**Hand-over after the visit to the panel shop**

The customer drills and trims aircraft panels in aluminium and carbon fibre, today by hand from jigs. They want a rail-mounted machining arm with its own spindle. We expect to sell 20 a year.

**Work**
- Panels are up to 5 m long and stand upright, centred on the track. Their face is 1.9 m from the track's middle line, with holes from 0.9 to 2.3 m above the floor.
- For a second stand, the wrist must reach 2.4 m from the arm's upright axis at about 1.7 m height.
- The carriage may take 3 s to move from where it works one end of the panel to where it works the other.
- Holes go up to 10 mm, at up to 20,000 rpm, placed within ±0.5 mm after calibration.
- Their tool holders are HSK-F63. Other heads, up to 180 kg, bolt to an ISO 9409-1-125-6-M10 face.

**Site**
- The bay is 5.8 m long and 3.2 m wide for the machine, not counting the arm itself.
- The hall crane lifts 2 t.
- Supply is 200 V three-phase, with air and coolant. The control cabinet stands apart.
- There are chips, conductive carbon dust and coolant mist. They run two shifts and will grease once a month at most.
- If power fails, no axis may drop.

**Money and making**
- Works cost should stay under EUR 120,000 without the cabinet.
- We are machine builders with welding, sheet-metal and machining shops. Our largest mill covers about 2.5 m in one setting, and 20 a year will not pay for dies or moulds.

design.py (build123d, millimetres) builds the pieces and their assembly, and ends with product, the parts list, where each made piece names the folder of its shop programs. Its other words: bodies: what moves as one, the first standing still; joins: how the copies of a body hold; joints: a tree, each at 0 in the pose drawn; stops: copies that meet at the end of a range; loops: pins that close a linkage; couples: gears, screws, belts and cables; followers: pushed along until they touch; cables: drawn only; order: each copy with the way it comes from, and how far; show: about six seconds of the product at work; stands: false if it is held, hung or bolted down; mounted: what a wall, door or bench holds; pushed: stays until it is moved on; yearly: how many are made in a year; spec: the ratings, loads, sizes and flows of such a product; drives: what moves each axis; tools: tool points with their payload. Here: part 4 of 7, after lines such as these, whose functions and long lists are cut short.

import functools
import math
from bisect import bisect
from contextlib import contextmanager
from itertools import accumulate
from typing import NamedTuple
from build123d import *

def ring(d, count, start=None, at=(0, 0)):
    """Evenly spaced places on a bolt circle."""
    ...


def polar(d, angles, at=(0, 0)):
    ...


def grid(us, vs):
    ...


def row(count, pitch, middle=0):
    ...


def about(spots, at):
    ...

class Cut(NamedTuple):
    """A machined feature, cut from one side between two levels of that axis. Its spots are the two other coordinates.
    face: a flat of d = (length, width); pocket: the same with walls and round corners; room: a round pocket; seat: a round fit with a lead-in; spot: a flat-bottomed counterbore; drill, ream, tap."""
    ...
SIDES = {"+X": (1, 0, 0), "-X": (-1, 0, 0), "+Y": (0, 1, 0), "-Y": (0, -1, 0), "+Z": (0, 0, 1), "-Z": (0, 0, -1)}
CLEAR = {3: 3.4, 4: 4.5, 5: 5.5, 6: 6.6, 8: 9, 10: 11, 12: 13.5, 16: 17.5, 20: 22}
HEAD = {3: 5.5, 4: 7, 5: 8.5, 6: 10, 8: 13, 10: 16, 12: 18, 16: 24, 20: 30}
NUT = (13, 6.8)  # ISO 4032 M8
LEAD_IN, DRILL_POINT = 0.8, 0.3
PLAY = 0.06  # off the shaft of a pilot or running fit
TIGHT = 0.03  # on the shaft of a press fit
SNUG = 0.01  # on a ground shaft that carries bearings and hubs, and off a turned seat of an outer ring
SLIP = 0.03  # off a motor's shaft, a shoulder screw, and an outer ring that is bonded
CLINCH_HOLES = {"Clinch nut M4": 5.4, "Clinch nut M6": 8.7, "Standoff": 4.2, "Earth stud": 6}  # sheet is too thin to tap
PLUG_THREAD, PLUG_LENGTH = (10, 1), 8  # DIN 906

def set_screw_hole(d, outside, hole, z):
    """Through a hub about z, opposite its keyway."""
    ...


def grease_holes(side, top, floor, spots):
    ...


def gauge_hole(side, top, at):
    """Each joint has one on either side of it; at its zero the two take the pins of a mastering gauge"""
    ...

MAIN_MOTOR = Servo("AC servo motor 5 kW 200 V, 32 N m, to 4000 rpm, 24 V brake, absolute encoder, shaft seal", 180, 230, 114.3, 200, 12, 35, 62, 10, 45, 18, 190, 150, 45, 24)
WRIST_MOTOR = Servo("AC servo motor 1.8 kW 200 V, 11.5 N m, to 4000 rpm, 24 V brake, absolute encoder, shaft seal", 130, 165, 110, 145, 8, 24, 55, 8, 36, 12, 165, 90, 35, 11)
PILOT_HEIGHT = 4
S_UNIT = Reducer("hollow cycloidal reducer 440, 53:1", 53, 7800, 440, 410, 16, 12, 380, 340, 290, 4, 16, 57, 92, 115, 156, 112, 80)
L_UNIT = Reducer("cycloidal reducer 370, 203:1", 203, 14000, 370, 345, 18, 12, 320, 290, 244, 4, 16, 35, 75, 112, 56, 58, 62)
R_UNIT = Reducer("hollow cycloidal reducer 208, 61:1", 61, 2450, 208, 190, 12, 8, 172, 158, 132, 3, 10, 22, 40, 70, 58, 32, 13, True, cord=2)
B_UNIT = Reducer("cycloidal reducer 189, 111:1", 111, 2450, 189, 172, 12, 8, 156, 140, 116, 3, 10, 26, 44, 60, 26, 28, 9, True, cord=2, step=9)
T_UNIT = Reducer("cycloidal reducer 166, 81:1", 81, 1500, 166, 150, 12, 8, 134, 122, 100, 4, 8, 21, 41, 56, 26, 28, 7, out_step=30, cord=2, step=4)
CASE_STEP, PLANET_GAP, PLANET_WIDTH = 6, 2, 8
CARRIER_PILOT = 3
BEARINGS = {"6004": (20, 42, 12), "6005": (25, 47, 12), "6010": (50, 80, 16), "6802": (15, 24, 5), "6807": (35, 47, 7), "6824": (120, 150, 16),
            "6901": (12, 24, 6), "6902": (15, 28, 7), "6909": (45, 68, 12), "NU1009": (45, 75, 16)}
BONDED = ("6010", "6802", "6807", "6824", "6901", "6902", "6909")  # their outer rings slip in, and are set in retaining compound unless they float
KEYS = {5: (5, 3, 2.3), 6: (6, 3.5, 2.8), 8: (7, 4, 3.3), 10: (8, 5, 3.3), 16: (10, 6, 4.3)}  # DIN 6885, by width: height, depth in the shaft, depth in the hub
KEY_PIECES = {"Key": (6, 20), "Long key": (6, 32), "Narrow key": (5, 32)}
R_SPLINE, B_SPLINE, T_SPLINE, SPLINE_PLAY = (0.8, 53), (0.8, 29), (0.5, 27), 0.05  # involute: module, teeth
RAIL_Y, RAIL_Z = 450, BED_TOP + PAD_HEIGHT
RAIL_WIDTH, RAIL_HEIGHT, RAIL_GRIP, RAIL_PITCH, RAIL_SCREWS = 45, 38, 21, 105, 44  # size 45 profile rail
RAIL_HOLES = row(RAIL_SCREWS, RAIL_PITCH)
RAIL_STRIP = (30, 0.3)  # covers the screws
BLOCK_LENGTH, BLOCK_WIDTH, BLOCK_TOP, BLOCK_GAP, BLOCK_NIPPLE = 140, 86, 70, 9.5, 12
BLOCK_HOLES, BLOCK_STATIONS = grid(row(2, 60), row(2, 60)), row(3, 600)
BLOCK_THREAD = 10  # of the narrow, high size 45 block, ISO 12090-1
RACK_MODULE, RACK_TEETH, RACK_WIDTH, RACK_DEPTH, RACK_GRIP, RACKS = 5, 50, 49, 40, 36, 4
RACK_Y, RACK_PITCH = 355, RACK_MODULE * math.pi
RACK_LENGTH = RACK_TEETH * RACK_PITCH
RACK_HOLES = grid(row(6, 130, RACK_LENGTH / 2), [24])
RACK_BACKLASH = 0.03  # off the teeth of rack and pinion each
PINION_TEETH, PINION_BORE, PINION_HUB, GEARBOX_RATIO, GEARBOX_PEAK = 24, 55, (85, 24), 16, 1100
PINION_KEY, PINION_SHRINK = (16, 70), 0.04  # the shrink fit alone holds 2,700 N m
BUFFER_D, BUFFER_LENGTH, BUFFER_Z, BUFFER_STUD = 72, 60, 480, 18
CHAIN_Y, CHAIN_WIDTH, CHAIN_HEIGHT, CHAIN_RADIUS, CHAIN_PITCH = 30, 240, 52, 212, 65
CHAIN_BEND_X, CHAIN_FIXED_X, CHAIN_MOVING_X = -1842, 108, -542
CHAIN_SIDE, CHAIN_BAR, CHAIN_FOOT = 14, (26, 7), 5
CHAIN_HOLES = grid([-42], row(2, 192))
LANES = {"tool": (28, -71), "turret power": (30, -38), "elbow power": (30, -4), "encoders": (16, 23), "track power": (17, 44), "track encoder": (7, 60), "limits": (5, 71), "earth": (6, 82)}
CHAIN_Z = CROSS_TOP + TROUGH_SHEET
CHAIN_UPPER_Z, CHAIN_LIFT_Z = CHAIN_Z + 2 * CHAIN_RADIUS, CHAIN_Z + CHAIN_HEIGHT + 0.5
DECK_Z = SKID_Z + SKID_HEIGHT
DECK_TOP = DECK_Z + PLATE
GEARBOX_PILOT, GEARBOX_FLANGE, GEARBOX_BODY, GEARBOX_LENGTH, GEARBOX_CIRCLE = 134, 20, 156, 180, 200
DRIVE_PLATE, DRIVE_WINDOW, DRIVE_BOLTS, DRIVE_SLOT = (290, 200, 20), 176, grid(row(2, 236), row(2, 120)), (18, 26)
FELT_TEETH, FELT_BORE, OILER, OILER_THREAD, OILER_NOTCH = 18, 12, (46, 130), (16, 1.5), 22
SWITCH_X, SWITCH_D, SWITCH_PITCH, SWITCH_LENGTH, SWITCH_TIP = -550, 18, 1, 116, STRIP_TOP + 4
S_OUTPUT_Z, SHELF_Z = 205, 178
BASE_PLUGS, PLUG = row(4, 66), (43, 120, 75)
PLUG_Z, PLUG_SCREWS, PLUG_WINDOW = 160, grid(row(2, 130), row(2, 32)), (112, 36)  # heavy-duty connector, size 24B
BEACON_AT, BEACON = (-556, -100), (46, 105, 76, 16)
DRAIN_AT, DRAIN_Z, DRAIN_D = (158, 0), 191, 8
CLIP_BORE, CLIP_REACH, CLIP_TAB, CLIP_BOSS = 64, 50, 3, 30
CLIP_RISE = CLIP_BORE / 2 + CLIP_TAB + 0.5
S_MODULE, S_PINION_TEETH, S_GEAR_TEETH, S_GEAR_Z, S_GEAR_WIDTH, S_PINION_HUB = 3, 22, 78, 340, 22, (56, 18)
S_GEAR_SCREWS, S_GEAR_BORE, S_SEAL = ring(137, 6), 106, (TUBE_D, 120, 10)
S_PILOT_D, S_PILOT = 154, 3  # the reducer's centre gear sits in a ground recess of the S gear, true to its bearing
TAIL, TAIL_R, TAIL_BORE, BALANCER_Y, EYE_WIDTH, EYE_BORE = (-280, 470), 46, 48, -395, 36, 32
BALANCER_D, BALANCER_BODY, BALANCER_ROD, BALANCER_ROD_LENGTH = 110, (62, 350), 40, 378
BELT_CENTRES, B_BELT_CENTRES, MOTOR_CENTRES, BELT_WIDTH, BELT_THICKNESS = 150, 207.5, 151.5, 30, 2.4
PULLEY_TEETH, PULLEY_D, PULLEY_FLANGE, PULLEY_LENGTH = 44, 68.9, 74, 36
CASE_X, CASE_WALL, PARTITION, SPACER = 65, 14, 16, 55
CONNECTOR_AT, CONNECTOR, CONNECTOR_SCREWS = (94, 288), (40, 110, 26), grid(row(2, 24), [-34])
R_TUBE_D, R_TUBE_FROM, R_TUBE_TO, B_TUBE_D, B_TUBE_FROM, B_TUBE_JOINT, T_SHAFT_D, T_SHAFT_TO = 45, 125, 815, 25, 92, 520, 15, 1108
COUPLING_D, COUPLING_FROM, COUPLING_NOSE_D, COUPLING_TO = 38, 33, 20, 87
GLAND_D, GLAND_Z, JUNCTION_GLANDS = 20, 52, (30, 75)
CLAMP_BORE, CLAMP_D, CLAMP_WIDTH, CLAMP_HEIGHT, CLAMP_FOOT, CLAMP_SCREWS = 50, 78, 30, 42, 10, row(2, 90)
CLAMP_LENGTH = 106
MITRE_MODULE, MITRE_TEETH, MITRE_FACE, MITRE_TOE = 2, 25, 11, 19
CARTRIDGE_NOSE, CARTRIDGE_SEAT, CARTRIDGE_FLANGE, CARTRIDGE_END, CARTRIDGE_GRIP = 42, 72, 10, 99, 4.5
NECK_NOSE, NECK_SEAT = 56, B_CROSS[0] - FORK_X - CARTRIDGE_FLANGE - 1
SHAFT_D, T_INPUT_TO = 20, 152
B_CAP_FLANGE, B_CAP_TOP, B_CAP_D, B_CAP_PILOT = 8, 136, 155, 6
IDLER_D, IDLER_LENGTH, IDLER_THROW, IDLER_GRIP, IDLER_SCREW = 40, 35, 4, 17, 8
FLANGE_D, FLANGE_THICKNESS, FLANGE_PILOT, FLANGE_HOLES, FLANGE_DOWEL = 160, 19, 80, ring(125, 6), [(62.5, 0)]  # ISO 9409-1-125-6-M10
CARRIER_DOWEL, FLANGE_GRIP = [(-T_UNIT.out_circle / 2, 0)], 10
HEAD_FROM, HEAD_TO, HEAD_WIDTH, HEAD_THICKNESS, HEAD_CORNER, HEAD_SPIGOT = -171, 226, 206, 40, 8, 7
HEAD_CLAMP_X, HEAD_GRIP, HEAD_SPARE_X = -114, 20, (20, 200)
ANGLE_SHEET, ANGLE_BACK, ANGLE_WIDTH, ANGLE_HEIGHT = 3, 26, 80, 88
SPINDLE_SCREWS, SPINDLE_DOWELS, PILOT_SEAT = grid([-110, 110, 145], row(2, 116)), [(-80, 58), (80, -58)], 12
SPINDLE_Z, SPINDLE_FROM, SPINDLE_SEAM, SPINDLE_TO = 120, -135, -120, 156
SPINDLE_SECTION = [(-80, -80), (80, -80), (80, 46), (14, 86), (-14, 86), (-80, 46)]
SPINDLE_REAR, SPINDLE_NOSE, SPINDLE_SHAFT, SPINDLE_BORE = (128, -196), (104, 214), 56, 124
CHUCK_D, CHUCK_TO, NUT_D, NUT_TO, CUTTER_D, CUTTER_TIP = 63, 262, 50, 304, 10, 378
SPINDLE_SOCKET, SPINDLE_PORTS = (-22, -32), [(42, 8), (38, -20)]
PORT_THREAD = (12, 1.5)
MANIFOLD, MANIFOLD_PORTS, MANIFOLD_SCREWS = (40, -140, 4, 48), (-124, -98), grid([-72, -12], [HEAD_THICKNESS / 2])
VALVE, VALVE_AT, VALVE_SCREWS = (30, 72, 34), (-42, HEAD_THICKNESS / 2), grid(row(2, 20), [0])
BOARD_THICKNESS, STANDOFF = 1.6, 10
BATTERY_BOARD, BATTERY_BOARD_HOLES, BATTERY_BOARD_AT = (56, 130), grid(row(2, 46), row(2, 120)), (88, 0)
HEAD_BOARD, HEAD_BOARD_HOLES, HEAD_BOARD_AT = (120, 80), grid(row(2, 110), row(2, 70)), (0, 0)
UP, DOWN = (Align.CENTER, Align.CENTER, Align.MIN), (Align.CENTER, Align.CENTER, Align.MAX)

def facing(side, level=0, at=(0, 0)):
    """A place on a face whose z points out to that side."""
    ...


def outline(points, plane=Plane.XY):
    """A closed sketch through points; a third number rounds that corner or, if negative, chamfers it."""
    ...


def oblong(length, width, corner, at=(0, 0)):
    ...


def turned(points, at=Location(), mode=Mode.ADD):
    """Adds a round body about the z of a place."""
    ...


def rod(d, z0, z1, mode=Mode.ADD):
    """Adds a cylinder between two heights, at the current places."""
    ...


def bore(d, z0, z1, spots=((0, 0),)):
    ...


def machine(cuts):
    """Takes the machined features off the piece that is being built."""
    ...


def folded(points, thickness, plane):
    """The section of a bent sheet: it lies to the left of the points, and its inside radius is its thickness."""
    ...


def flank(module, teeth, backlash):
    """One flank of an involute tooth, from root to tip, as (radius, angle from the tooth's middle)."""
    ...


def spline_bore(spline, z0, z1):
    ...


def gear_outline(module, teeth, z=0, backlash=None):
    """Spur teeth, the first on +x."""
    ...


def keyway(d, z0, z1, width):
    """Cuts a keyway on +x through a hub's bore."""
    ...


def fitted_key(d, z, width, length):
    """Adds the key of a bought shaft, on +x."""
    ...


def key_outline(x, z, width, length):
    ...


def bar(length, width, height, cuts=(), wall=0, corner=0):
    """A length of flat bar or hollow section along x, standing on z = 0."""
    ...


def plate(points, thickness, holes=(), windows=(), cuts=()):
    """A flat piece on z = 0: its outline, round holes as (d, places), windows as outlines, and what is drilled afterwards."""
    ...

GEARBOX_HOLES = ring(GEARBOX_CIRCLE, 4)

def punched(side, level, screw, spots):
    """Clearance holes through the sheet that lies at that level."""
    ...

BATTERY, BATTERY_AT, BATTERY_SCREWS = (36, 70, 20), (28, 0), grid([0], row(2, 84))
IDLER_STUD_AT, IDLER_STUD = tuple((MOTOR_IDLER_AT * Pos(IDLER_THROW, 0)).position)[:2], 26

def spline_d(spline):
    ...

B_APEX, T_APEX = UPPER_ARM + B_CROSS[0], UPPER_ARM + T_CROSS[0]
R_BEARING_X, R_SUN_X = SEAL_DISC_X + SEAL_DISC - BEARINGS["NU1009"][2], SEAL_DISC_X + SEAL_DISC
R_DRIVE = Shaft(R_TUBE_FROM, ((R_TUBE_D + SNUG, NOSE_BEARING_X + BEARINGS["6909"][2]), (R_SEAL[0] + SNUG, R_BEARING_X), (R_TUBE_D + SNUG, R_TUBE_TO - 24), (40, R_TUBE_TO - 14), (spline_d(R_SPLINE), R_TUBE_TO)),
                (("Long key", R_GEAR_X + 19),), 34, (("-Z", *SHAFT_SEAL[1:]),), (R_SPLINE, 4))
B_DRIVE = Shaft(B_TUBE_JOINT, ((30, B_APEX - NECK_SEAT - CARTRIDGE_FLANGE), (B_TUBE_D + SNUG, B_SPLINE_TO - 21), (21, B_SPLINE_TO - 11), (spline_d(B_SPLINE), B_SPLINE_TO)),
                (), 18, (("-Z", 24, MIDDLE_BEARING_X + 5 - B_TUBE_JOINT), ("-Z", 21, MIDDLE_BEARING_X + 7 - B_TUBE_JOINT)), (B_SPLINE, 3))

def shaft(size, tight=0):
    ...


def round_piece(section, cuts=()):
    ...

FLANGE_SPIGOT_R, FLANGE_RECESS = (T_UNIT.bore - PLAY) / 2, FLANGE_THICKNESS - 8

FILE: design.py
FLANGE_SECTION = [(0, -CARRIER_PILOT), (FLANGE_SPIGOT_R, -CARRIER_PILOT, -0.5), (FLANGE_SPIGOT_R, 0), (FLANGE_D / 2, 0, -1), (FLANGE_D / 2, FLANGE_THICKNESS, -1),
                  (FLANGE_PILOT / 2, FLANGE_THICKNESS, -LEAD_IN), (FLANGE_PILOT / 2, FLANGE_RECESS), (0, FLANGE_RECESS)]
FLANGE_CUTS = [Cut("tap", "+Z", FLANGE_THICKNESS, 0, 10, FLANGE_HOLES), Cut("ream", "+Z", FLANGE_THICKNESS, 0, 10, FLANGE_DOWEL),
               Cut("drill", "+Z", FLANGE_THICKNESS, 0, CLEAR[8], T_UNIT.out_holes()), Cut("spot", "+Z", FLANGE_THICKNESS, FLANGE_GRIP, 14, T_UNIT.out_holes()),
               Cut("ream", "+Z", FLANGE_THICKNESS, 0, 8, CARRIER_DOWEL), gauge_hole("-X", -FLANGE_D / 2, (0, FLANGE_THICKNESS / 2))]


@functools.cache
def make_tool_flange():
    return round_piece(FLANGE_SECTION, FLANGE_CUTS)


# ================================================================ head

HEAD_OUTLINE = oblong(HEAD_TO - HEAD_FROM, HEAD_WIDTH, HEAD_CORNER, ((HEAD_TO + HEAD_FROM) / 2, 0))
HEAD_CUTS = [
    Cut("drill", "+Z", HEAD_THICKNESS, 0, CLEAR[10], FLANGE_HOLES + SPINDLE_SCREWS),
    Cut("spot", "+Z", HEAD_THICKNESS, HEAD_GRIP, 22, FLANGE_HOLES),
    Cut("ream", "+Z", HEAD_THICKNESS, 0, 10, FLANGE_DOWEL),
    Cut("ream", "+Z", HEAD_THICKNESS, HEAD_THICKNESS - 10, 8, SPINDLE_DOWELS),
    Cut("seat", "-Z", 0, PILOT_SEAT, FLANGE_PILOT),
    *[Cut("tap", side, SIDES[side][1] * HEAD_WIDTH / 2, SIDES[side][1] * (HEAD_WIDTH / 2 - 14), 6, grid(about_x, [HEAD_THICKNESS / 2])) for side in ("-Y", "+Y")
      for about_x in [[*(HEAD_CLAMP_X + u for u in CLAMP_SCREWS), *HEAD_SPARE_X]]],
    Cut("tap", "-X", HEAD_FROM, HEAD_FROM + 20, 8, MANIFOLD_SCREWS),
]
MANIFOLD_FROM = HEAD_FROM - MANIFOLD[0]
MANIFOLD_OUTLINE = oblong(MANIFOLD[2] - MANIFOLD[1], MANIFOLD[3], 0, ((MANIFOLD[1] + MANIFOLD[2]) / 2, HEAD_THICKNESS / 2))
VALVE_HOLES = about(VALVE_SCREWS, VALVE_AT)
OUTLETS, INLETS, MANIFOLD_BACK = grid(MANIFOLD_PORTS, [HEAD_THICKNESS / 2]), grid(MANIFOLD_PORTS, [MANIFOLD[0] - 14]), (HEAD_THICKNESS - MANIFOLD[3]) / 2
MANIFOLD_CUTS = [Cut("drill", "-Z", 0, MANIFOLD[0], CLEAR[8], MANIFOLD_SCREWS), Cut("spot", "-Z", 0, 9, 14.5, MANIFOLD_SCREWS), Cut("tap", "-Z", 0, 14, 4, VALVE_HOLES),
                 Cut("tap", "-Z", 0, 12, PORT_THREAD[0], OUTLETS, fine=PORT_THREAD[1]), Cut("drill", "-Z", 0, INLETS[0][1], 8, OUTLETS),
                 Cut("tap", "-Y", MANIFOLD_BACK, MANIFOLD_BACK + 22, PORT_THREAD[0], INLETS, fine=PORT_THREAD[1])]


@functools.cache
def make_head_plate():
    return plate(HEAD_OUTLINE, HEAD_THICKNESS, cuts=HEAD_CUTS)

PILOT_FREE_R, PILOT_TIGHT_R, PILOT_BORE_R = (FLANGE_PILOT - PLAY) / 2, FLANGE_PILOT / 2 + TIGHT, FLANGE_PILOT / 2 - 8
PILOT_SECTION = [(PILOT_BORE_R, -HEAD_SPIGOT, -0.5), (PILOT_FREE_R, -HEAD_SPIGOT, -LEAD_IN), (PILOT_FREE_R, 1), (PILOT_TIGHT_R, 2), (PILOT_TIGHT_R, PILOT_SEAT, -LEAD_IN), (PILOT_BORE_R, PILOT_SEAT, -0.5)]


@functools.cache
def make_pilot_ring():
    """Centres the head plate on the flange"""
    return round_piece(PILOT_SECTION)


@functools.cache
def make_clamp_angle():
    """Lies under a clamp of the head and stands up behind it."""
    with BuildPart() as angle:
        extrude(folded([(-ANGLE_BACK, ANGLE_HEIGHT), (-ANGLE_BACK, 0), (0, 0)], ANGLE_SHEET, Plane.XZ), ANGLE_WIDTH / 2, both=True)
        extrude(outline(oblong(CLAMP_WIDTH, CLAMP_LENGTH, 5)), ANGLE_SHEET)
        machine([punched("+Z", 0, 6, grid([0], CLAMP_SCREWS)), Cut("drill", "-X", -ANGLE_BACK, ANGLE_SHEET - ANGLE_BACK, CLAMP_BORE + 6, [(0, ANGLE_SHEET + CLAMP_HEIGHT)])])
    return angle.part


@functools.cache
def make_manifold():
    """Passes the coolant and carries the release valve."""
    return plate(MANIFOLD_OUTLINE, MANIFOLD[0], cuts=MANIFOLD_CUTS)


@functools.cache
def make_battery_board():
    return plate(oblong(*BATTERY_BOARD, 0), BOARD_THICKNESS, [(3.2, BATTERY_BOARD_HOLES)])


@functools.cache
def make_head_board():
    return plate(oblong(*HEAD_BOARD, 0), BOARD_THICKNESS, [(3.2, HEAD_BOARD_HOLES)])


# ================================================================ bought pieces

@functools.cache
def make_screw(d, length):
    """ISO 4762"""
    with BuildPart() as screw:
        turned([(0, -length), (d / 2, -length, -min(0.6, d / 8)), (d / 2, 0), (HEAD[d] / 2, 0), (HEAD[d] / 2, d, -d / 12), (0, d)])
        with BuildSketch(Plane.XY.offset(d)):
            RegularPolygon(0.42 * d, 6, major_radius=False)
        extrude(amount=-0.55 * d, mode=Mode.SUBTRACT)
    return screw.part


@functools.cache
def make_bolt(d, length):
    """ISO 4017"""
    with BuildPart() as bolt:
        turned([(0, -length), (d / 2, -length, -0.6), (d / 2, 0), (0, 0)])
        with BuildSketch():
            RegularPolygon(0.75 * d, 6, major_radius=False)
        extrude(amount=0.625 * d)
    return bolt.part


@functools.cache
def make_flange_bolt(d, length):
    """DIN 6921"""
    with BuildPart() as bolt:
        turned([(0, -length), (d / 2, -length, -0.6), (d / 2, 0), (1.1 * d, 0), (1.1 * d, 0.15 * d), (0.6 * d, 0.35 * d), (0, 0.35 * d)])
        with BuildSketch():
            RegularPolygon(2 * d / 3, 6, major_radius=False)
        extrude(amount=0.95 * d)
    return bolt.part


@functools.cache
def make_set_screw(d, length):
    """ISO 4026; the grease plugs have the same shape, and their taper is left off"""
    with BuildPart() as screw:
        turned([(0, -length), (d / 2, -length, -0.1 * d), (d / 2, 0), (0, 0)])
        with BuildSketch():
            RegularPolygon(0.25 * d, 6, major_radius=False)
        extrude(amount=-0.4 * d, mode=Mode.SUBTRACT)
    return screw.part


@functools.cache
def make_button_screw(d, length):
    """ISO 7380"""
    with BuildPart() as screw:
        turned([(0, -length), (d / 2, -length, -d / 10), (d / 2, 0), (0.875 * d, 0), (0.875 * d, 0.1 * d), (0.7 * d, 0.35 * d), (0.36 * d, 0.55 * d), (0, 0.55 * d)])
        with BuildSketch(Plane.XY.offset(0.55 * d)):
            RegularPolygon(0.3 * d, 6, major_radius=False)
        extrude(amount=-0.35 * d, mode=Mode.SUBTRACT)
    return screw.part


@functools.cache
def make_dowel(d, length):
    with BuildPart() as dowel:
        turned([(0, 0), (d / 2, 0, -d / 10), (d / 2, length, -d / 10), (0, length)])
    return dowel.part


@functools.cache
def make_sleeve(inside, outside, length):
    """A plain ring: bush, seal or spacer."""
    with BuildPart() as sleeve:
        rod(outside, 0, length)
        bore(inside, 0, length)
    return sleeve.part


@functools.cache
def make_bearing(name, outer):
    d, outside, width = BEARINGS[name]
    race = d + 0.32 * (outside - d)
    return make_sleeve(race + 0.1, outside - SLIP * (name in BONDED), width) if outer else make_sleeve(d, race, width)


@functools.cache
def make_key(width, length):
    with BuildPart() as key:
        extrude(key_outline(0, 0, width, length), KEYS[width][0])
    return key.part


@functools.cache
def make_clinch_nut(d, body, height):
    shank = CLINCH_HOLES[f"Clinch nut M{d}"] / 2
    with BuildPart() as nut:
        turned([(d / 2, -0.9), (shank, -0.9), (shank, 0), (body / 2, 0), (body / 2, height), (d / 2, height)])
    return nut.part


@functools.cache
def make_earth_stud():
    with BuildPart() as stud:
        turned([(0, 0), (3, 0), (3, 12, -0.6), (0, 12)])
    return stud.part


@functools.cache
def make_nut():
    with BuildPart() as nut:
        with BuildSketch():
            RegularPolygon(NUT[0] / 2, 6, major_radius=False)
            Circle(IDLER_SCREW / 2, mode=Mode.SUBTRACT)
        extrude(amount=NUT[1])
    return nut.part


@functools.cache
def make_earth_nut():
    """ISO 7040"""
    with BuildPart() as nut:
        with BuildSketch():
            RegularPolygon(5, 6, major_radius=False)
        extrude(amount=5.2)
        turned([(0, 5.2), (4.7, 5.2), (4, 7), (0, 7)])
        bore(6, 0, 7)
    return nut.part


LUG_END = (26, 0, 3.5)


@functools.cache
def make_earth_lug():
    """A ring terminal; its barrel points to +x."""
    with BuildPart() as lug:
        rod(12, 0, 1)
        extrude(outline(oblong(18, 5, 0, (9, 0))), 1)
        with Locations(facing("+X", 0, LUG_END[1:])):
            rod(6.6, 12, LUG_END[0])
        bore(6.4, 0, 1)
    return lug.part


def motor_zones(m):
    """Where stator, brake and encoder lie in a motor, and the bore of its frame."""
    return (m.flange + 6, 0.68 * m.length), (0.72 * m.length, m.length - 12), (m.length, m.length + m.cap_length - 10), 0.8 * m.square


@functools.cache
def make_motor_frame(m):
    """The frame with its encoder cap; the power and encoder sockets point to +x."""
    stator, brake, encoder, room = motor_zones(m)
    with BuildPart() as frame:
        with BuildSketch():
            Rectangle(m.square, m.square)
            Circle(m.corner / 2, mode=Mode.INTERSECT)
        extrude(amount=m.flange)
        for z0, z1, less in ((m.flange, stator[1], 6), (stator[1], brake[0], 12), (brake[0], m.length, 2)):
            with BuildSketch(Plane.XY.offset(z0)):
                Rectangle(m.square - less, m.square - less)
                Rectangle(*[m.circle - HEAD[m.screw] - 4 - less / 2] * 2, rotation=45, mode=Mode.INTERSECT)
            extrude(amount=z1 - z0)
        turned([(0, m.length), (m.cap / 2, m.length), (m.cap / 2 - 2, m.length + m.cap_length, 8), (0, m.length + m.cap_length)])
        turned([(0, -PILOT_HEIGHT), ((m.pilot - PLAY) / 2, -PILOT_HEIGHT, -0.5), ((m.pilot - PLAY) / 2, 0), (0, 0)])
        for z, d, start in ((sum(brake) / 2, 0.2 * m.square, m.square / 2 - 8), (m.length + m.cap_length / 2, 20, m.cap / 2 - 4)):
            with Locations(facing("+X", 0, (0, z))):
                rod(d, start, start + 36)
        bore(room, stator[0], brake[1])
        bore(m.cap - 16, encoder[0], encoder[1] + 4)
        bore(m.shaft + 5.1, -PILOT_HEIGHT, m.length)
        bore(CLEAR[m.screw], 0, m.flange, m.holes())
    return frame.part


@functools.cache
def make_motor_rotor(m):
    (stator, _, encoder, room), end = motor_zones(m), (m.shaft - SLIP) / 2
    with BuildPart() as rotor:
        turned([(0, -m.shaft_length), (end, -m.shaft_length, -1), (end, -PILOT_HEIGHT), (m.shaft / 2 + 2.5, -PILOT_HEIGHT), (m.shaft / 2 + 2.5, stator[0] + 0.1),
                (0.28 * room, stator[0] + 0.1), (0.28 * room, stator[1]), (m.shaft / 2 + 2.5, stator[1]), (m.shaft / 2 + 2.5, m.length - 1), (5, m.length - 1), (5, encoder[1] - 4), (0, encoder[1] - 4)])
        fitted_key(m.shaft, 2 + m.key_length / 2 - m.shaft_length, m.key, m.key_length)
    return rotor.part


@functools.cache
def make_motor_stator(m):
    (z0, z1), _, _, room = motor_zones(m)
    with BuildPart() as stator:
        turned([(0.31 * room, z0 + 1, 4), (0.46 * room, z0 + 1, 4), (0.46 * room, z0 + 14), (room / 2, z0 + 14), (room / 2, z1 - 14), (0.46 * room, z1 - 14),
                (0.46 * room, z1, 4), (0.31 * room, z1, 4), (0.31 * room, z1 - 14), (0.28 * room + 0.8, z1 - 14), (0.28 * room + 0.8, z0 + 14), (0.31 * room, z0 + 14)])
    return stator.part


@functools.cache
def make_motor_brake(m):
    _, (z0, z1), _, room = motor_zones(m)
    with BuildPart() as brake:
        turned([(m.shaft / 2 + 3, z0), (0.44 * room, z0), (0.44 * room, z0 + 6), (0.38 * room, z0 + 6), (0.38 * room, z0 + 9), (0.46 * room, z0 + 9), (0.46 * room, z1), (m.shaft / 2 + 3, z1)])
    return brake.part


@functools.cache
def make_motor_encoder(m):
    _, _, (z0, z1), _ = motor_zones(m)
    with BuildPart() as encoder:
        rod(m.cap - 30, z0, z1)
        bore(10.2, z0, z1 - 3)
    return encoder.part


def seal_sizes(u):
    return u.carrier, u.carrier + (u.body - u.carrier) * 0.55, 7


def o_ring_d(u):
    return u.pilot + 2 * u.cord + 0.6


@functools.cache
def make_reducer_case(u):
    """The pin housing with its bolt flange, the seat of its lip seal and a groove for the O-ring."""
    body, inside, (_, seal, seal_width) = (u.body - PLAY) / 2, u.carrier / 2 + 0.05, seal_sizes(u)
    top, pilot = u.flange_to + B_CAP_PILOT if u is B_UNIT else u.length, (u.pilot - PLAY) / 2
    ridge = (u.flange_from + 2, u.flange_to - 4)
    with BuildPart() as case:
        turned([(seal / 2, CASE_STEP), (body, CASE_STEP, -LEAD_IN), (body, u.flange_from), (u.flange / 2, u.flange_from, -1), (u.flange / 2, u.flange_to, -1),
                (pilot, u.flange_to), (pilot, top, -LEAD_IN), (inside, top), (inside, ridge[1]), (inside - 2, ridge[1]), (inside - 2, ridge[0]), (inside, ridge[0]),
                (inside, CASE_STEP + seal_width), (seal / 2, CASE_STEP + seal_width)])
        with Locations((0, 0, u.flange_to - 0.8 * u.cord)):
            add(make_sleeve(o_ring_d(u) - 2 * u.cord, o_ring_d(u) + 0.8 * u.cord, 0.8 * u.cord), mode=Mode.SUBTRACT)
        bore(CLEAR[u.screw], u.flange_from, u.flange_to, u.holes())
    return case.part


def carrier_cuts(u):
    if u.through:
        return [Cut("drill", "-Z", 0, u.length, CLEAR[u.out_screw], u.out_holes()), Cut("spot", "+Z", u.length, carrier_grip(u), HEAD[u.out_screw] + 1, u.out_holes())]
    more = {S_UNIT: [Cut("drill", "-Z", 0, u.length, DRAIN_D + 2, [DRAIN_AT])], T_UNIT: [Cut("ream", "-Z", 0, 10, 8, CARRIER_DOWEL)]}
    return [Cut("tap", "-Z", 0, 2 * u.out_screw, u.out_screw, u.out_holes()), *more.get(u, [])]


def carrier_grip(u):
    return u.length - 18


@functools.cache
def make_reducer_carrier(u):
    """The output member, with the three spur gears on its cranks; their teeth are left off"""
    r, ridge = (u.carrier - PLAY) / 2, (u.flange_from + 1.95, u.flange_to - 3.95)
    planet = min(u.carrier / 2 - u.sun / 2 - 3, 0.31 * u.carrier)
    cranks = ring(u.sun + planet + 0.6, 3, 0)
    with BuildPart() as carrier:
        turned([(u.bore / 2, 0), (r, 0, -0.5), (r, ridge[0]), (r - 2, ridge[0]), (r - 2, ridge[1]), (r, ridge[1]), (r, u.length), (u.bore / 2, u.length)])
        if u.sun > u.bore:
            bore(u.sun + 0.1, u.length - 12, u.length)
        with Locations(*cranks):
            rod(0.3 * planet, u.length, u.length + PLANET_GAP + PLANET_WIDTH)
            rod(planet, u.length + PLANET_GAP, u.length + PLANET_GAP + PLANET_WIDTH - 1)
        machine(carrier_cuts(u))
    return carrier.part


@functools.cache
def make_o_ring(u):
    with BuildPart() as seal:
        Torus(o_ring_d(u) / 2 - 0.3 * u.cord, u.cord / 2)
    return seal.part


@functools.cache
def make_lip_seal(inside, outside, width):
    """Its closed back lies on z = 0, toward the air; its lip and its open side look up, toward the grease."""
    with BuildPart() as seal:
        wall = (outside - inside) / 6
        turned([(outside / 2, 0), (outside / 2, width), (outside / 2 - wall, width), (outside / 2 - wall, 0.3 * width), (inside / 2 + wall, 0.3 * width),
                (inside / 2 + wall, 0.8 * width), (inside / 2, 0.8 * width), (inside / 2 + 0.3 * wall, 0)])
    return seal.part


INPUT_LENGTH = 44
INPUT_SET = set_screw_hole(8, L_UNIT.sun, MAIN_MOTOR.shaft, 36)


@functools.cache
def make_input_gear(u):
    """A reducer's input gear, with a keyway and a set screw for the motor's shaft; teeth left off"""
    with BuildPart() as gear:
        turned([(MAIN_MOTOR.shaft / 2, 0), (u.sun / 2, 0, -1), (u.sun / 2, INPUT_LENGTH, -1), (MAIN_MOTOR.shaft / 2, INPUT_LENGTH)])
        keyway(MAIN_MOTOR.shaft, 0, INPUT_LENGTH, MAIN_MOTOR.key)
        machine([INPUT_SET])
    return gear.part


R_SUN_SET = set_screw_hole(5, R_UNIT.sun, R_TUBE_D, R_SUN_X + 7)


@functools.cache
def make_splined_input_gear():
    """The R reducer's, on the R tube's pilot and spline; teeth left off"""
    r, hole, pilot_to = R_UNIT.sun / 2, R_TUBE_D / 2, R_DRIVE.steps[2][1] + 1
    with BuildPart() as gear:
        turned([(hole, R_SUN_X), (hole + 4, R_SUN_X), (hole + 4, R_SUN_X + 1), (r, R_SUN_X + 1), (r, R_TUBE_TO, -2), (0, R_TUBE_TO), (0, pilot_to), (hole, pilot_to)])
        spline_bore(R_SPLINE, pilot_to, R_TUBE_TO)
        machine([R_SUN_SET])
    return gear.part


def slit(outside, length):
    """Cuts a clamping hub open, opposite its keyway."""
    Box(outside / 2, 1.5, length, align=(Align.MAX, Align.CENTER, Align.MIN), mode=Mode.SUBTRACT)


@functools.cache
def make_input_shaft(size):
    """A reducer's input gear on its own shaft; teeth left off"""
    return shaft(size, 2 * SNUG)


CENTRE_GEAR_LENGTH = S_GEAR_Z + S_PILOT - S_OUTPUT_Z - S_UNIT.length + 12
CENTRE_GEAR_CUTS = [Cut("tap", "+Z", CENTRE_GEAR_LENGTH, CENTRE_GEAR_LENGTH - 18, 8, S_GEAR_SCREWS)]


@functools.cache
def make_centre_gear():
    hole, r, pilot, shoulder = S_UNIT.bore / 2, S_UNIT.sun / 2, (S_PILOT_D - SLIP) / 2, CENTRE_GEAR_LENGTH - S_PILOT - 1
    with BuildPart() as gear:
        turned([(hole, 0), (r, 0), (r, shoulder), (pilot, shoulder), (pilot, CENTRE_GEAR_LENGTH, -0.6), (hole, CENTRE_GEAR_LENGTH)])
        machine(CENTRE_GEAR_CUTS)
    return gear.part


MITRE_SET = set_screw_hole(5, SHAFT_D + 13, SHAFT_D, CARTRIDGE_NOSE - 6)
LONG_MITRE_SET = set_screw_hole(5, T_SHAFT_D + 13, T_SHAFT_D, CARTRIDGE_NOSE - 6)
TUBE_MITRE_SET = set_screw_hole(5, B_TUBE_D + 13, B_TUBE_D, NECK_NOSE - 4.5)


def pulley_set(hole):
    return set_screw_hole(5, PULLEY_D, hole, PULLEY_LENGTH / 2)


@functools.cache
def mitre_teeth():
    """A straight mitre gear with its apex at the origin and its first tooth on +x."""
    heel, lean = MITRE_MODULE * MITRE_TEETH / 2, math.sqrt(0.5)
    cone = heel / lean
    side = flank(MITRE_MODULE, MITRE_TEETH / lean, 0.07 * MITRE_MODULE)[::2] + flank(MITRE_MODULE, MITRE_TEETH / lean, 0.07 * MITRE_MODULE)[-1:]
    side = sorted(set(side))
    tooth = [(r, -a) for r, a in side] + [(r, a) for r, a in side[::-1]]
    rays = [(r * lean / (2 * heel - r * lean), 2 * math.pi * k / MITRE_TEETH + a / lean) for k in range(MITRE_TEETH) for r, a in tooth]
    toe, reach = 1 - MITRE_FACE / cone, 2.6
    with BuildPart() as gear:
        for z in (12, heel + 6):
            with BuildSketch(Plane.XY.offset(z)):
                Polygon(*[(z * slope * math.cos(a), z * slope * math.sin(a)) for slope, a in rays], align=None)
        loft(ruled=True)
        turned([(0, MITRE_TOE), (2 * heel * toe - MITRE_TOE, MITRE_TOE), (heel * toe + reach, heel * toe - reach), (heel + reach, heel - reach), (heel - 4, heel + 4), (0, heel + 4)], mode=Mode.INTERSECT)
    return gear.part


def mitre_blank(hole, hub_to, back):
    """Adds the teeth and a hub, whose end bears on a bearing's inner ring."""
    start = MITRE_MODULE * MITRE_TEETH / 2 + 3
    add(mitre_teeth())
    turned([(0, start), (hole / 2 + 6.5, start), (hole / 2 + 6.5, hub_to), (hole / 2 + 2, hub_to), (hole / 2 + 2, back), (0, back)])


@functools.cache
def make_mitre_gear():
    with BuildPart() as gear:
        mitre_blank(SHAFT_D, CARTRIDGE_NOSE - 1, CARTRIDGE_NOSE)
        bore(SHAFT_D, 0, CARTRIDGE_NOSE)
        keyway(SHAFT_D, 0, CARTRIDGE_NOSE, KEY_PIECES["Key"][0])
        machine([MITRE_SET])
    return gear.part


@functools.cache
def make_long_mitre_gear():
    """On the T shaft; its hub reaches back to the bearing in the B tube's gear."""
    back = T_APEX - B_APEX + MITRE_TOE
    with BuildPart() as gear:
        mitre_blank(T_SHAFT_D, CARTRIDGE_NOSE, back)
        rod(T_SHAFT_D + 10, CARTRIDGE_NOSE, back - 1)
        bore(T_SHAFT_D, 0, back)
        keyway(T_SHAFT_D, 0, back, KEY_PIECES["Narrow key"][0])
        machine([LONG_MITRE_SET])
    return gear.part


@functools.cache
def make_tube_mitre_gear():
    """On the B tube's pilot and spline, with a seat in its toe for the T shaft's bearing."""
    (_, seat, width), pilot_from = BEARINGS["6902"], B_APEX - B_DRIVE.steps[1][1] - 1
    with BuildPart() as gear:
        mitre_blank(B_TUBE_D, NECK_NOSE - 1, NECK_NOSE)
        bore(seat, 0, MITRE_TOE + width)
        spline_bore(B_SPLINE, MITRE_TOE, pilot_from)
        bore(B_TUBE_D, pilot_from, NECK_NOSE)
        machine([TUBE_MITRE_SET])
    return gear.part


@functools.cache
def make_pulley(hole, key=0):
    with BuildPart() as pulley:
        rod(PULLEY_D, 1, PULLEY_LENGTH)
        with Locations(*ring(PULLEY_D - 1, PULLEY_TEETH)):
            rod(3, 2.5, PULLEY_LENGTH - 1.5, Mode.SUBTRACT)
        rod(PULLEY_FLANGE, 1, 2.5)
        rod(PULLEY_FLANGE, PULLEY_LENGTH - 1.5, PULLEY_LENGTH)
        rod(hole + 3.5, 0, 1)
        bore(hole, 0, PULLEY_LENGTH)
        if key:
            keyway(hole, 0, PULLEY_LENGTH, key)
        machine([pulley_set(hole)])
    return pulley.part


def belt_loop(centres, idler, r):
    """What a belt's face of radius r encloses; an idler, placed from the second pulley, bends its upper run."""
    reach = (PULLEY_D + IDLER_D) / 2 + BELT_THICKNESS
    with BuildSketch(Plane.XY.offset((PULLEY_LENGTH + 1 - BELT_WIDTH) / 2)) as loop:
        far, at = (centres, 0), (centres + idler[0], idler[1])
        a, b = (math.degrees(math.atan2(v, u) + way * math.acos(reach / math.hypot(u, v))) for (u, v), way in ((at, 1), (idler, -1)))
        left, right, under = polar(2 * r, [a, 180, 270]), polar(2 * r, [270, 0, b], far), polar(2 * (r - reach), [b, (a + b) / 2, a], at)
        with BuildLine():
            for arc, following in ((left, right), (right, under), (under, left)):
                ThreePointArc(*arc)
                Line(arc[-1], following[0])
        make_face()
    return loop.sketch


@functools.cache
def make_belt(centres, idler):
    """From the origin along +x; teeth left off"""
    with BuildPart() as belt:
        extrude(belt_loop(centres, idler, PULLEY_D / 2 + BELT_THICKNESS), BELT_WIDTH, dir=(0, 0, 1))
        extrude(belt_loop(centres, idler, PULLEY_D / 2 + 0.02), BELT_WIDTH, dir=(0, 0, 1), mode=Mode.SUBTRACT)
    return belt.part


@functools.cache
def make_idler():
    """The roller and its eccentric hub are drawn as one"""
    with BuildPart() as idler:
        rod(IDLER_D - 8, 0, 1)
        rod(IDLER_D, 1, IDLER_LENGTH)
        bore(CLEAR[IDLER_SCREW], 0, IDLER_GRIP, [(IDLER_THROW, 0)])
        bore(HEAD[IDLER_SCREW] + 1, IDLER_GRIP, IDLER_LENGTH, [(IDLER_THROW, 0)])
    return idler.part


@functools.cache
def make_stud_idler():
    """Its stud passes through the motor plate, so that it is turned with a key and locked from outside; roller and stud are drawn as one"""
    with BuildPart() as idler:
        rod(IDLER_D - 8, 0, 1)
        rod(IDLER_D, 1, IDLER_LENGTH)
        with Locations(facing("-Z", -IDLER_STUD, (IDLER_THROW, 0))):
            add(make_set_screw(IDLER_SCREW, IDLER_STUD + 2))
    return idler.part


COUPLING_SET = set_screw_hole(5, COUPLING_D, WRIST_MOTOR.shaft, COUPLING_FROM + 12)


@functools.cache
def make_coupling():
    """Keyed on the T motor's shaft; the T shaft slides in its spline."""
    floor = CASE_X - SPACER + WRIST_MOTOR.shaft_length
    with BuildPart() as coupling:
        turned([(0, COUPLING_FROM), (COUPLING_D / 2, COUPLING_FROM, -1), (COUPLING_D / 2, floor + 4, -1), (COUPLING_NOSE_D / 2, floor + 4), (COUPLING_NOSE_D / 2, COUPLING_TO, -0.5),
                (spline_d(T_SPLINE) / 2 + 0.5, COUPLING_TO), (0, COUPLING_TO - 8)])
        bore(WRIST_MOTOR.shaft, COUPLING_FROM, floor)
        keyway(WRIST_MOTOR.shaft, COUPLING_FROM, floor, WRIST_MOTOR.key)
        spline_bore(T_SPLINE, floor, COUPLING_TO)
        machine([COUPLING_SET])
    return coupling.part


def rail_section(play):
    half = RAIL_WIDTH / 2 + play
    right = [(half, 0), (half, 10), (half - 6, 15), (half - 6, 22), (half, 27), (half, RAIL_HEIGHT - 4), (half - 4, RAIL_HEIGHT + play)]
    return outline(right + [(-y, z) for y, z in right[::-1]], Plane.YZ)


@functools.cache
def make_rail():
    with BuildPart() as rail:
        extrude(rail_section(0), RAIL_SCREWS * RAIL_PITCH / 2, both=True)
        bore(14, 0, RAIL_HEIGHT, grid(RAIL_HOLES, [0]))
        bore(20, RAIL_GRIP, RAIL_HEIGHT, grid(RAIL_HOLES, [0]))
        with Locations((0, 0, RAIL_HEIGHT)):
            Box(RAIL_SCREWS * RAIL_PITCH, RAIL_STRIP[0] + 0.4, RAIL_STRIP[1], align=DOWN, mode=Mode.SUBTRACT)
    return rail.part


@functools.cache
def make_rail_strip():
    return bar(RAIL_SCREWS * RAIL_PITCH, *RAIL_STRIP)


BLOCK_CUTS = [Cut("tap", "+Z", BLOCK_TOP, BLOCK_TOP - 18, BLOCK_THREAD, BLOCK_HOLES)]


@functools.cache
def make_guide_block():
    with BuildPart() as block:
        with Locations((0, 0, BLOCK_GAP)):
            Box(BLOCK_LENGTH - 36, BLOCK_WIDTH, BLOCK_TOP - BLOCK_GAP, align=UP)
            Box(BLOCK_LENGTH, BLOCK_WIDTH - 3, BLOCK_TOP - BLOCK_GAP - 3, align=UP)
        turned([(0, 0), (4.5, 0), (4.5, 5), (2.5, 6), (3.2, BLOCK_NIPPLE - 3), (2, BLOCK_NIPPLE), (0, BLOCK_NIPPLE)], facing("-X", -BLOCK_LENGTH / 2, (0, BLOCK_TOP - 15)))
        extrude(rail_section(0.05), BLOCK_LENGTH, both=True, mode=Mode.SUBTRACT)
        machine(BLOCK_CUTS)
    return block.part


@functools.cache
def make_rack():
    """Its pitch line lies along x and its teeth point to -y."""
    lean, half = math.tan(math.radians(20)), RACK_PITCH / 4 - RACK_BACKLASH / 2
    tooth = [(-half - 1.25 * RACK_MODULE * lean, 1.25 * RACK_MODULE), (-half + RACK_MODULE * lean, -RACK_MODULE)]
    tooth += [(-u, v) for u, v in tooth[::-1]]
    teeth = [((k + 0.5) * RACK_PITCH + u, v) for k in range(RACK_TEETH) for u, v in tooth]
    with BuildPart() as rack:
        extrude(outline([(0.05, 1.25 * RACK_MODULE), *teeth, (RACK_LENGTH - 0.05, 1.25 * RACK_MODULE), (RACK_LENGTH - 0.05, RACK_DEPTH), (0.05, RACK_DEPTH)]), RACK_WIDTH)
        bore(14, 0, RACK_WIDTH, RACK_HOLES)
        bore(20, RACK_GRIP, RACK_WIDTH, RACK_HOLES)
    return rack.part


PINION_LENGTH = RACK_WIDTH + PINION_HUB[1]


@functools.cache
def make_track_pinion():
    with BuildPart() as pinion:
        extrude(gear_outline(RACK_MODULE, PINION_TEETH, backlash=RACK_BACKLASH), RACK_WIDTH)
        rod(PINION_HUB[0], RACK_WIDTH, PINION_LENGTH)
        bore(PINION_BORE, 0, PINION_LENGTH)
        keyway(PINION_BORE, 0, PINION_LENGTH, PINION_KEY[0])
    return pinion.part


PINION_Z, GEARBOX_Z = RAIL_Z + 2, DECK_TOP + DRIVE_PLATE[2]
GEARBOX_SPLIT = GEARBOX_LENGTH - MAIN_MOTOR.shaft_length - 2
HUB_SCREW, HUB_GRIP = (-25, 20), 6
HUB_CUTS = [Cut("drill", "+Y", 35, 0, CLEAR[8], [HUB_SCREW]), Cut("spot", "+Y", 35, HUB_GRIP, HEAD[8] + 1, [HUB_SCREW]), Cut("tap", "+Y", 0, -18, 8, [HUB_SCREW])]
GEARBOX_CUTS = [Cut("tap", "-Z", 0, GEARBOX_FLANGE, 12, GEARBOX_HOLES), Cut("tap", "+Z", GEARBOX_LENGTH, GEARBOX_LENGTH - 25, 12, MAIN_MOTOR.holes()), Cut("seat", "+Z", GEARBOX_LENGTH, GEARBOX_LENGTH - 6, MAIN_MOTOR.pilot),
                Cut("drill", "+Y", GEARBOX_BODY / 2, 10, HEAD[8] + 1, about([HUB_SCREW], (0, GEARBOX_SPLIT)))]  # the way to the input's clamp screw


@functools.cache
def make_gearbox_case():
    with BuildPart() as case:
        for z0, z1 in ((0, GEARBOX_FLANGE), (GEARBOX_LENGTH - 30, GEARBOX_LENGTH)):
            extrude(outline(oblong(MAIN_MOTOR.square, MAIN_MOTOR.square, 14), Plane.XY.offset(z0)), z1 - z0)
        rod(GEARBOX_BODY, 0, GEARBOX_LENGTH)
        rod(GEARBOX_PILOT, DECK_Z - GEARBOX_Z - 10, 0)
        bore(70.1, DECK_Z - GEARBOX_Z - 10, GEARBOX_LENGTH)
        bore(120, 40, GEARBOX_SPLIT)
        machine(GEARBOX_CUTS)
    return case.part


@functools.cache
def make_gearbox_output():
    tip = PINION_Z - GEARBOX_Z
    with BuildPart() as output:
        rod(PINION_BORE + PINION_SHRINK, tip, 0)
        rod(70, tip + PINION_LENGTH, 60)
        rod(118, 40.1, GEARBOX_SPLIT - 0.1)
        fitted_key(PINION_BORE, tip + PINION_LENGTH / 2, *PINION_KEY)
    return output.part


@functools.cache
def make_gearbox_input():
    """A clamping hub, with a screw across its slit."""
    with BuildPart() as hub:
        add(make_sleeve(MAIN_MOTOR.shaft, 70, 54))
        keyway(MAIN_MOTOR.shaft, 0, 54, MAIN_MOTOR.key)
        slit(70, 54)
        machine(HUB_CUTS)
    return hub.part


@functools.cache
def make_buffer(d, length, edge):
    with BuildPart() as buffer:
        turned([(0, -BUFFER_STUD), (6, -BUFFER_STUD), (6, 0), (d / 2, 0), (d / 2, length, edge), (0, length)])
    return buffer.part


@functools.cache
def drag_chain():
    """Two bands of links joined by cross bars, with its leads, their plugs, and a foot and a comb at each end; its joints are left off"""
    middle, lower = CHAIN_Z + CHAIN_HEIGHT / 2 + CHAIN_RADIUS, CHAIN_FIXED_X - CHAIN_BEND_X
    path = Wire([Edge.make_line((CHAIN_FIXED_X, middle - CHAIN_RADIUS), (CHAIN_BEND_X, middle - CHAIN_RADIUS)),
                 Edge.make_three_point_arc((CHAIN_BEND_X, middle - CHAIN_RADIUS), (CHAIN_BEND_X - CHAIN_RADIUS, middle), (CHAIN_BEND_X, middle + CHAIN_RADIUS)),
                 Edge.make_line((CHAIN_BEND_X, middle + CHAIN_RADIUS), (CHAIN_MOVING_X, middle + CHAIN_RADIUS))])
    links = round(path.length / CHAIN_PITCH)
    places = [Location(path @ (k / links), math.degrees(math.atan2((path % (k / links)).Y, (path % (k / links)).X))) for k in range(1, links)]
    with BuildPart() as chain:
        with BuildSketch(Plane.XZ) as band:
            with Locations((CHAIN_BEND_X + lower, middle)):
                SlotCenterToCenter(2 * lower, 2 * CHAIN_RADIUS + CHAIN_HEIGHT)
                SlotCenterToCenter(2 * lower, 2 * CHAIN_RADIUS - CHAIN_HEIGHT, mode=Mode.SUBTRACT)
            with Locations((CHAIN_FIXED_X, middle)):
                Rectangle(2 * lower, 4 * CHAIN_RADIUS, align=(Align.MIN, Align.CENTER), mode=Mode.SUBTRACT)
            with Locations((CHAIN_MOVING_X, middle)):
                Rectangle(lower, 2 * CHAIN_RADIUS, align=(Align.MIN, Align.MIN), mode=Mode.SUBTRACT)
        extrude(amount=CHAIN_WIDTH / 2, both=True)
        Box(4 * lower, CHAIN_WIDTH - 2 * CHAIN_SIDE, 4 * middle, mode=Mode.SUBTRACT)
        with BuildSketch(Plane.XZ):
            for at in places[1:-1]:
                with Locations(*[at * Pos(0, way * ((CHAIN_HEIGHT - CHAIN_BAR[1]) / 2 - 0.5 - 4 * (way > 0))) for way in (-1, 1)]):
                    Rectangle(*CHAIN_BAR)
            with Locations((CHAIN_FIXED_X, CHAIN_Z), (CHAIN_MOVING_X, CHAIN_UPPER_Z)):
                Rectangle(60, CHAIN_FOOT, align=(Align.MAX, Align.MIN))
        extrude(amount=CHAIN_WIDTH / 2 - CHAIN_SIDE / 2, both=True)
        for d, y in LANES.values():
            with BuildSketch(Plane.YZ.offset(CHAIN_FIXED_X)):
                with Locations((y, middle - CHAIN_RADIUS)):
                    Circle(d / 2)
            sweep(path=Plane.XZ.offset(-y) * path)
            with Locations(facing("+X", CHAIN_FIXED_X, (y, middle - CHAIN_RADIUS))):
                rod(d + 3, 0, 70)
        for x, z in ((CHAIN_FIXED_X, CHAIN_Z), (CHAIN_MOVING_X, CHAIN_UPPER_Z)):
            with Locations((x - 14, 0, z)):
                Box(20, CHAIN_WIDTH - CHAIN_SIDE, CHAIN_HEIGHT - 6, align=UP)
            bore(CLEAR[6], z, z + CHAIN_FOOT, about(CHAIN_HOLES, (x, 0)))
    return chain.part


def chain_run(keep):
    with BuildPart() as run:
        add(drag_chain())
        split(bisect_by=Plane.XY.offset(CHAIN_LIFT_Z), keep=keep)
    return run.part


@functools.cache
def make_lower_chain_run():
    """The part of the drag chain that lies in the trough."""
    return chain_run(Keep.BOTTOM)


@functools.cache
def make_upper_chain_run():
    """The part that has lifted off, and goes with the carriage."""
    return chain_run(Keep.TOP)


@functools.cache
def make_limit_switch():
    with BuildPart() as switch:
        rod(SWITCH_D, 0, SWITCH_LENGTH)
        with BuildSketch(Plane.XY.offset(DECK_TOP - SWITCH_TIP)):
            RegularPolygon(12, 6, major_radius=False)
        extrude(amount=5)
    return switch.part


@functools.cache
def make_oiler():
    """z = 0 is its shoulder."""
    (d, height), r, neck = OILER, PLUG_THREAD[0] / 2, GEARBOX_FLANGE + 2
    with BuildPart() as oiler:
        turned([(2, -PLUG_LENGTH), (r, -PLUG_LENGTH, -0.5), (r, 0), (r + 2, 0), (r + 2, neck), (d / 2, neck + 14), (d / 2, height, 6), (0, height), (0, neck), (2, neck)])
    return oiler.part


FELT_Z = PINION_Z - GEARBOX_Z
OILER_PORT = grease_holes("+Z", 0, -PLUG_LENGTH - 2, [(0, 0)])

@functools.cache
def make_oiler_axle():
    """z = 0 is its upper end; the grease leaves it inside the felt."""
    r, journal, collar, middle = OILER_THREAD[0] / 2, (FELT_BORE - PLAY) / 2, FELT_Z + RACK_WIDTH + 0.2, FELT_Z + RACK_WIDTH / 2
    with BuildPart() as axle:
        turned([(0, FELT_Z - 4), (r + 4, FELT_Z - 4), (r + 4, FELT_Z), (journal, FELT_Z), (journal, collar), (r, collar), (r, 0, -1), (0, 0)])
        with BuildSketch(Plane.XY.offset(collar)):
            RegularPolygon(r + 3, 6, major_radius=False)
        extrude(amount=-DRIVE_PLATE[2] - collar)
        machine([OILER_PORT, Cut("drill", "+Z", 0, middle - 3, 4), Cut("drill", "+X", r, -r, 3, [(0, middle)])])
    return axle.part


@functools.cache
def make_felt_pinion():
    with BuildPart() as pinion:
        extrude(gear_outline(RACK_MODULE, FELT_TEETH, backlash=RACK_BACKLASH), RACK_WIDTH)
        bore(FELT_BORE, 0, RACK_WIDTH)
    return pinion.part


def eye():
    rod(EYE_BORE + 32, -EYE_WIDTH / 2, EYE_WIDTH / 2)


@functools.cache
def make_balancer_cylinder():
    """Its eye lies about z and its barrel along +x"""
    start, end = BALANCER_BODY
    with BuildPart() as cylinder:
        eye()
        turned([(0, 20), (17, 20), (17, start - 6), (BALANCER_D / 2, start, 8), (BALANCER_D / 2, end, 8), (BALANCER_ROD / 2 + 0.05, end), (BALANCER_ROD / 2 + 0.05, start + 4), (0, start + 4)], facing("+X"))
        bore(EYE_BORE + PLAY, -EYE_WIDTH, EYE_WIDTH)
    return cylinder.part


@functools.cache
def make_balancer_rod():
    with BuildPart() as piston:
        eye()
        turned([(0, 20), (16, 20), (16, 42), (BALANCER_ROD / 2, 46), (BALANCER_ROD / 2, BALANCER_ROD_LENGTH), (0, BALANCER_ROD_LENGTH)], facing("-X"))
        bore(EYE_BORE + PLAY, -EYE_WIDTH, EYE_WIDTH)
    return piston.part


@functools.cache
def make_shoulder_screw(d, grip, thread, thread_length, head, height):
    """ISO 7379; z = 0 is the end of its shoulder."""
    r = (d - SLIP) / 2
    with BuildPart() as screw:
        turned([(0, -thread_length), (thread / 2, -thread_length, -1), (thread / 2, 0), (r, 0, -0.5), (r, grip), (head / 2, grip), (head / 2, grip + height, -1.5), (0, grip + height)])
        with BuildSketch(Plane.XY.offset(grip + height)):
            RegularPolygon(d / 4, 6, major_radius=False)
        extrude(amount=-0.6 * height, mode=Mode.SUBTRACT)
    return screw.part


@functools.cache
def make_conduit_clamp():
    """A ring on a foot, open along x."""
    with BuildPart() as clamp:
        extrude(outline(oblong(CLAMP_WIDTH, CLAMP_LENGTH, 5)), CLAMP_FOOT)
        with Locations(facing("+X", 0, (0, CLAMP_HEIGHT))):
            rod(CLAMP_D, -CLAMP_WIDTH / 2, CLAMP_WIDTH / 2)
            rod(CLAMP_BORE, -CLAMP_WIDTH, CLAMP_WIDTH, Mode.SUBTRACT)
        bore(CLEAR[6], 0, CLAMP_FOOT, grid([0], CLAMP_SCREWS))
    return clamp.part


@functools.cache
def make_plug():
    """A heavy-duty connector in its bulkhead housing, with its lever lugs and a cable outlet toward -x."""
    width, length, height = PLUG
    with BuildPart() as plug:
        extrude(outline(oblong(length + 20, width, 4)), 5)
        extrude(outline(oblong(length, width, 8)), 30)
        extrude(outline(oblong(length - 4, width - 8, 8), Plane.XY.offset(30)), height - 30, taper=4)
        with Locations((-18, 0)):
            rod(36, height - 1, height + 26)
        with Locations(*[facing("+Y", 0, (x, 38)) for x in row(2, 60)]):
            rod(8, -width / 2 - 4, width / 2 + 4)
        bore(CLEAR[4], 0, 5, PLUG_SCREWS)
    return plug.part


@functools.cache
def make_gland():
    with BuildPart() as gland:
        turned([(6.5, -10), (GLAND_D / 2, -10), (GLAND_D / 2, 0), (14, 0), (14, 20, 6), (6.5, 26)])
        with BuildSketch():
            RegularPolygon(15, 6, major_radius=False)
            Circle(6.5, mode=Mode.SUBTRACT)
        extrude(amount=6)
    return gland.part


@functools.cache
def make_gland_nut():
    with BuildPart() as nut:
        with BuildSketch():
            RegularPolygon(13, 6, major_radius=False)
            Circle(GLAND_D / 2, mode=Mode.SUBTRACT)
        extrude(amount=5)
    return nut.part


@functools.cache
def make_beacon():
    """The lamp that shows that the servos are on."""
    d, height, cap, cap_height = BEACON
    with BuildPart() as beacon:
        extrude(outline(oblong(76, d, 8)), 4)
        turned([(0, 0), (d / 2, 0), (d / 2, height - 8), (cap / 2, height), (cap / 2, height + cap_height, 4), (0, height + cap_height)])
        bore(CLEAR[4], 0, 4, grid(row(2, 62), [0]))
    return beacon.part


@functools.cache
def make_battery():
    with BuildPart() as battery:
        extrude(outline(oblong(*BATTERY[:2], 3)), BATTERY[2])
        extrude(outline(oblong(14, BATTERY[1] + 26, 3)), 3)
        bore(CLEAR[3], 0, 3, BATTERY_SCREWS)
    return battery.part


SPINDLE_CUTS = [Cut("tap", "-Z", HEAD_THICKNESS, HEAD_THICKNESS + 22, 10, SPINDLE_SCREWS), Cut("ream", "-Z", HEAD_THICKNESS, HEAD_THICKNESS + 12, 8, SPINDLE_DOWELS)]
SPINDLE_AXIS = facing("+X", 0, (0, SPINDLE_Z))


@functools.cache
def make_spindle_body():
    with BuildPart() as spindle:
        extrude(outline(about(SPINDLE_SECTION, (0, SPINDLE_Z)), Plane.YZ.offset(SPINDLE_FROM)), SPINDLE_TO - SPINDLE_FROM)
        chamfer(spindle.edges(), 3)
        # the seam of its rear end plate
        with BuildSketch(Plane(facing("+X", SPINDLE_SEAM, (0, SPINDLE_Z)))):
            Circle(SPINDLE_Z)
            add(offset(outline(SPINDLE_SECTION), -1, mode=Mode.PRIVATE), mode=Mode.SUBTRACT)
        extrude(amount=1.5, mode=Mode.SUBTRACT)
        with Locations(SPINDLE_AXIS):
            rod(SPINDLE_BORE, SPINDLE_FROM, SPINDLE_TO, Mode.SUBTRACT)
        machine(SPINDLE_CUTS)
    return spindle.part


@functools.cache
def make_spindle_cartridge():
    """Stator, nose and the rear cover with the release cylinder and the power socket; along z."""
    (rear_d, rear), (nose_d, nose), shaft = SPINDLE_REAR, SPINDLE_NOSE, SPINDLE_SHAFT / 2 + 0.05
    with BuildPart() as cartridge:
        turned([(0, rear - 46), (26, rear - 46, 4), (26, rear), (rear_d / 2, rear, 8), (rear_d / 2, SPINDLE_FROM), (SPINDLE_BORE / 2, SPINDLE_FROM), (SPINDLE_BORE / 2, SPINDLE_TO), (72, SPINDLE_TO),
                (72, SPINDLE_TO + 16, -2), (nose_d / 2 + 4, SPINDLE_TO + 16), (nose_d / 2, nose, -3), (shaft, nose), (shaft, 90), (38.8, 90), (38.8, -90), (shaft, -90), (shaft, SPINDLE_FROM), (0, SPINDLE_FROM)])
        with Locations(SPINDLE_SOCKET):
            rod(32, rear - 50, rear)
        with Locations(*SPINDLE_PORTS):
            rod(16, rear - 24, rear)
        with Locations(facing("+X", 0, (0, SPINDLE_TO + 36))):
            rod(22, nose_d / 2 - 2, nose_d / 2 + 36)
        with Locations(*ring(130, 8)):
            rod(9, SPINDLE_TO + 16, SPINDLE_TO + 21)
    return cartridge.part


@functools.cache
def make_spindle_shaft():
    nose, r = SPINDLE_NOSE[1], SPINDLE_SHAFT / 2
    with BuildPart() as spindle:
        turned([(0, SPINDLE_FROM + 4), (r, SPINDLE_FROM + 4), (r, -89.9), (38, -89.9), (38, 89.9), (r, 89.9), (r, nose + 6), (19, nose + 6), (19, nose - 19), (0, nose - 19)])
    return spindle.part


@functools.cache
def make_chuck():
    """HSK-F63 holder with an ER32 collet and its nut."""
    start, collet = SPINDLE_NOSE[1] + 6, (CUTTER_D - TIGHT) / 2
    with BuildPart() as chuck:
        turned([(0, start - 24), (19, start - 24, -1), (19, start), (CHUCK_D / 2, start), (CHUCK_D / 2, start + 10), (CHUCK_D / 2 - 4, start + 13), (CHUCK_D / 2 - 4, start + 17), (CHUCK_D / 2, start + 20),
                (CHUCK_D / 2, start + 26), (20, start + 28), (20, CHUCK_TO + 12), (NUT_D / 2, CHUCK_TO + 12), (NUT_D / 2, NUT_TO, -4), (collet, NUT_TO), (collet, NUT_TO - 40), (0, NUT_TO - 40)])
        with Locations(*ring(NUT_D + 1, 6)):
            rod(7, NUT_TO - 16, NUT_TO, Mode.SUBTRACT)
    return chuck.part


@functools.cache
def make_cutter():
    """A drill; its flutes are drawn straight"""
    with BuildPart() as cutter:
        turned([(0, NUT_TO - 40), (CUTTER_D / 2, NUT_TO - 40), (CUTTER_D / 2, CUTTER_TIP - 3), (0.3, CUTTER_TIP), (0, CUTTER_TIP)])
        bore(6, CUTTER_TIP - 45, CUTTER_TIP, ring(CUTTER_D - 1, 2))
    return cutter.part


@functools.cache
def make_fitting():
    with BuildPart() as fitting:
        turned([(4, -9), (6, -9), (6, 0), (9, 0), (9, 34, -1), (4, 34)])
        for z in (0, 20):
            with BuildSketch(Plane.XY.offset(z)):
                RegularPolygon(9.5, 6, major_radius=False)
                Circle(4, mode=Mode.SUBTRACT)
            extrude(amount=9)
    return fitting.part


@functools.cache
def make_valve():
    with BuildPart() as valve:
        extrude(outline(oblong(VALVE[1], VALVE[0], 2)), VALVE[2])
        with Locations((VALVE[1] / 2 - 11, 0)):
            rod(18, VALVE[2], VALVE[2] + 30)
        bore(CLEAR[4], 0, VALVE[2], VALVE_SCREWS)
    return valve.part


@functools.cache
def make_round_connector():
    """A plug in its socket, along x, on a foot."""
    d, length, height = CONNECTOR
    with BuildPart() as connector:
        extrude(outline(oblong(44, 60, 4, (0, -12))), 4)
        extrude(outline(oblong(30, 24, 2)), height)
        turned([(0, -length / 2), (d / 2 - 8, -length / 2), (d / 2 - 4, -30), (d / 2, -30, -1), (d / 2, 20, -1), (d / 2 - 5, 20), (d / 2 - 9, length / 2), (0, length / 2)], facing("+X", 0, (0, height)))
        bore(CLEAR[5], 0, 4, CONNECTOR_SCREWS)
    return connector.part


@functools.cache
def make_harness_clip():
    """A loop along x with a tab."""
    with BuildPart() as clip:
        extrude(outline(oblong(20, CLIP_REACH + 10, 3, (0, CLIP_REACH / 2 - 5))), CLIP_TAB)
        with Locations(facing("+X", 0, (CLIP_REACH, CLIP_RISE))):
            rod(CLIP_BORE + 2 * CLIP_TAB, -10, 10)
            rod(CLIP_BORE, -10, 10, Mode.SUBTRACT)
        bore(CLEAR[8], 0, CLIP_TAB)
    return clip.part
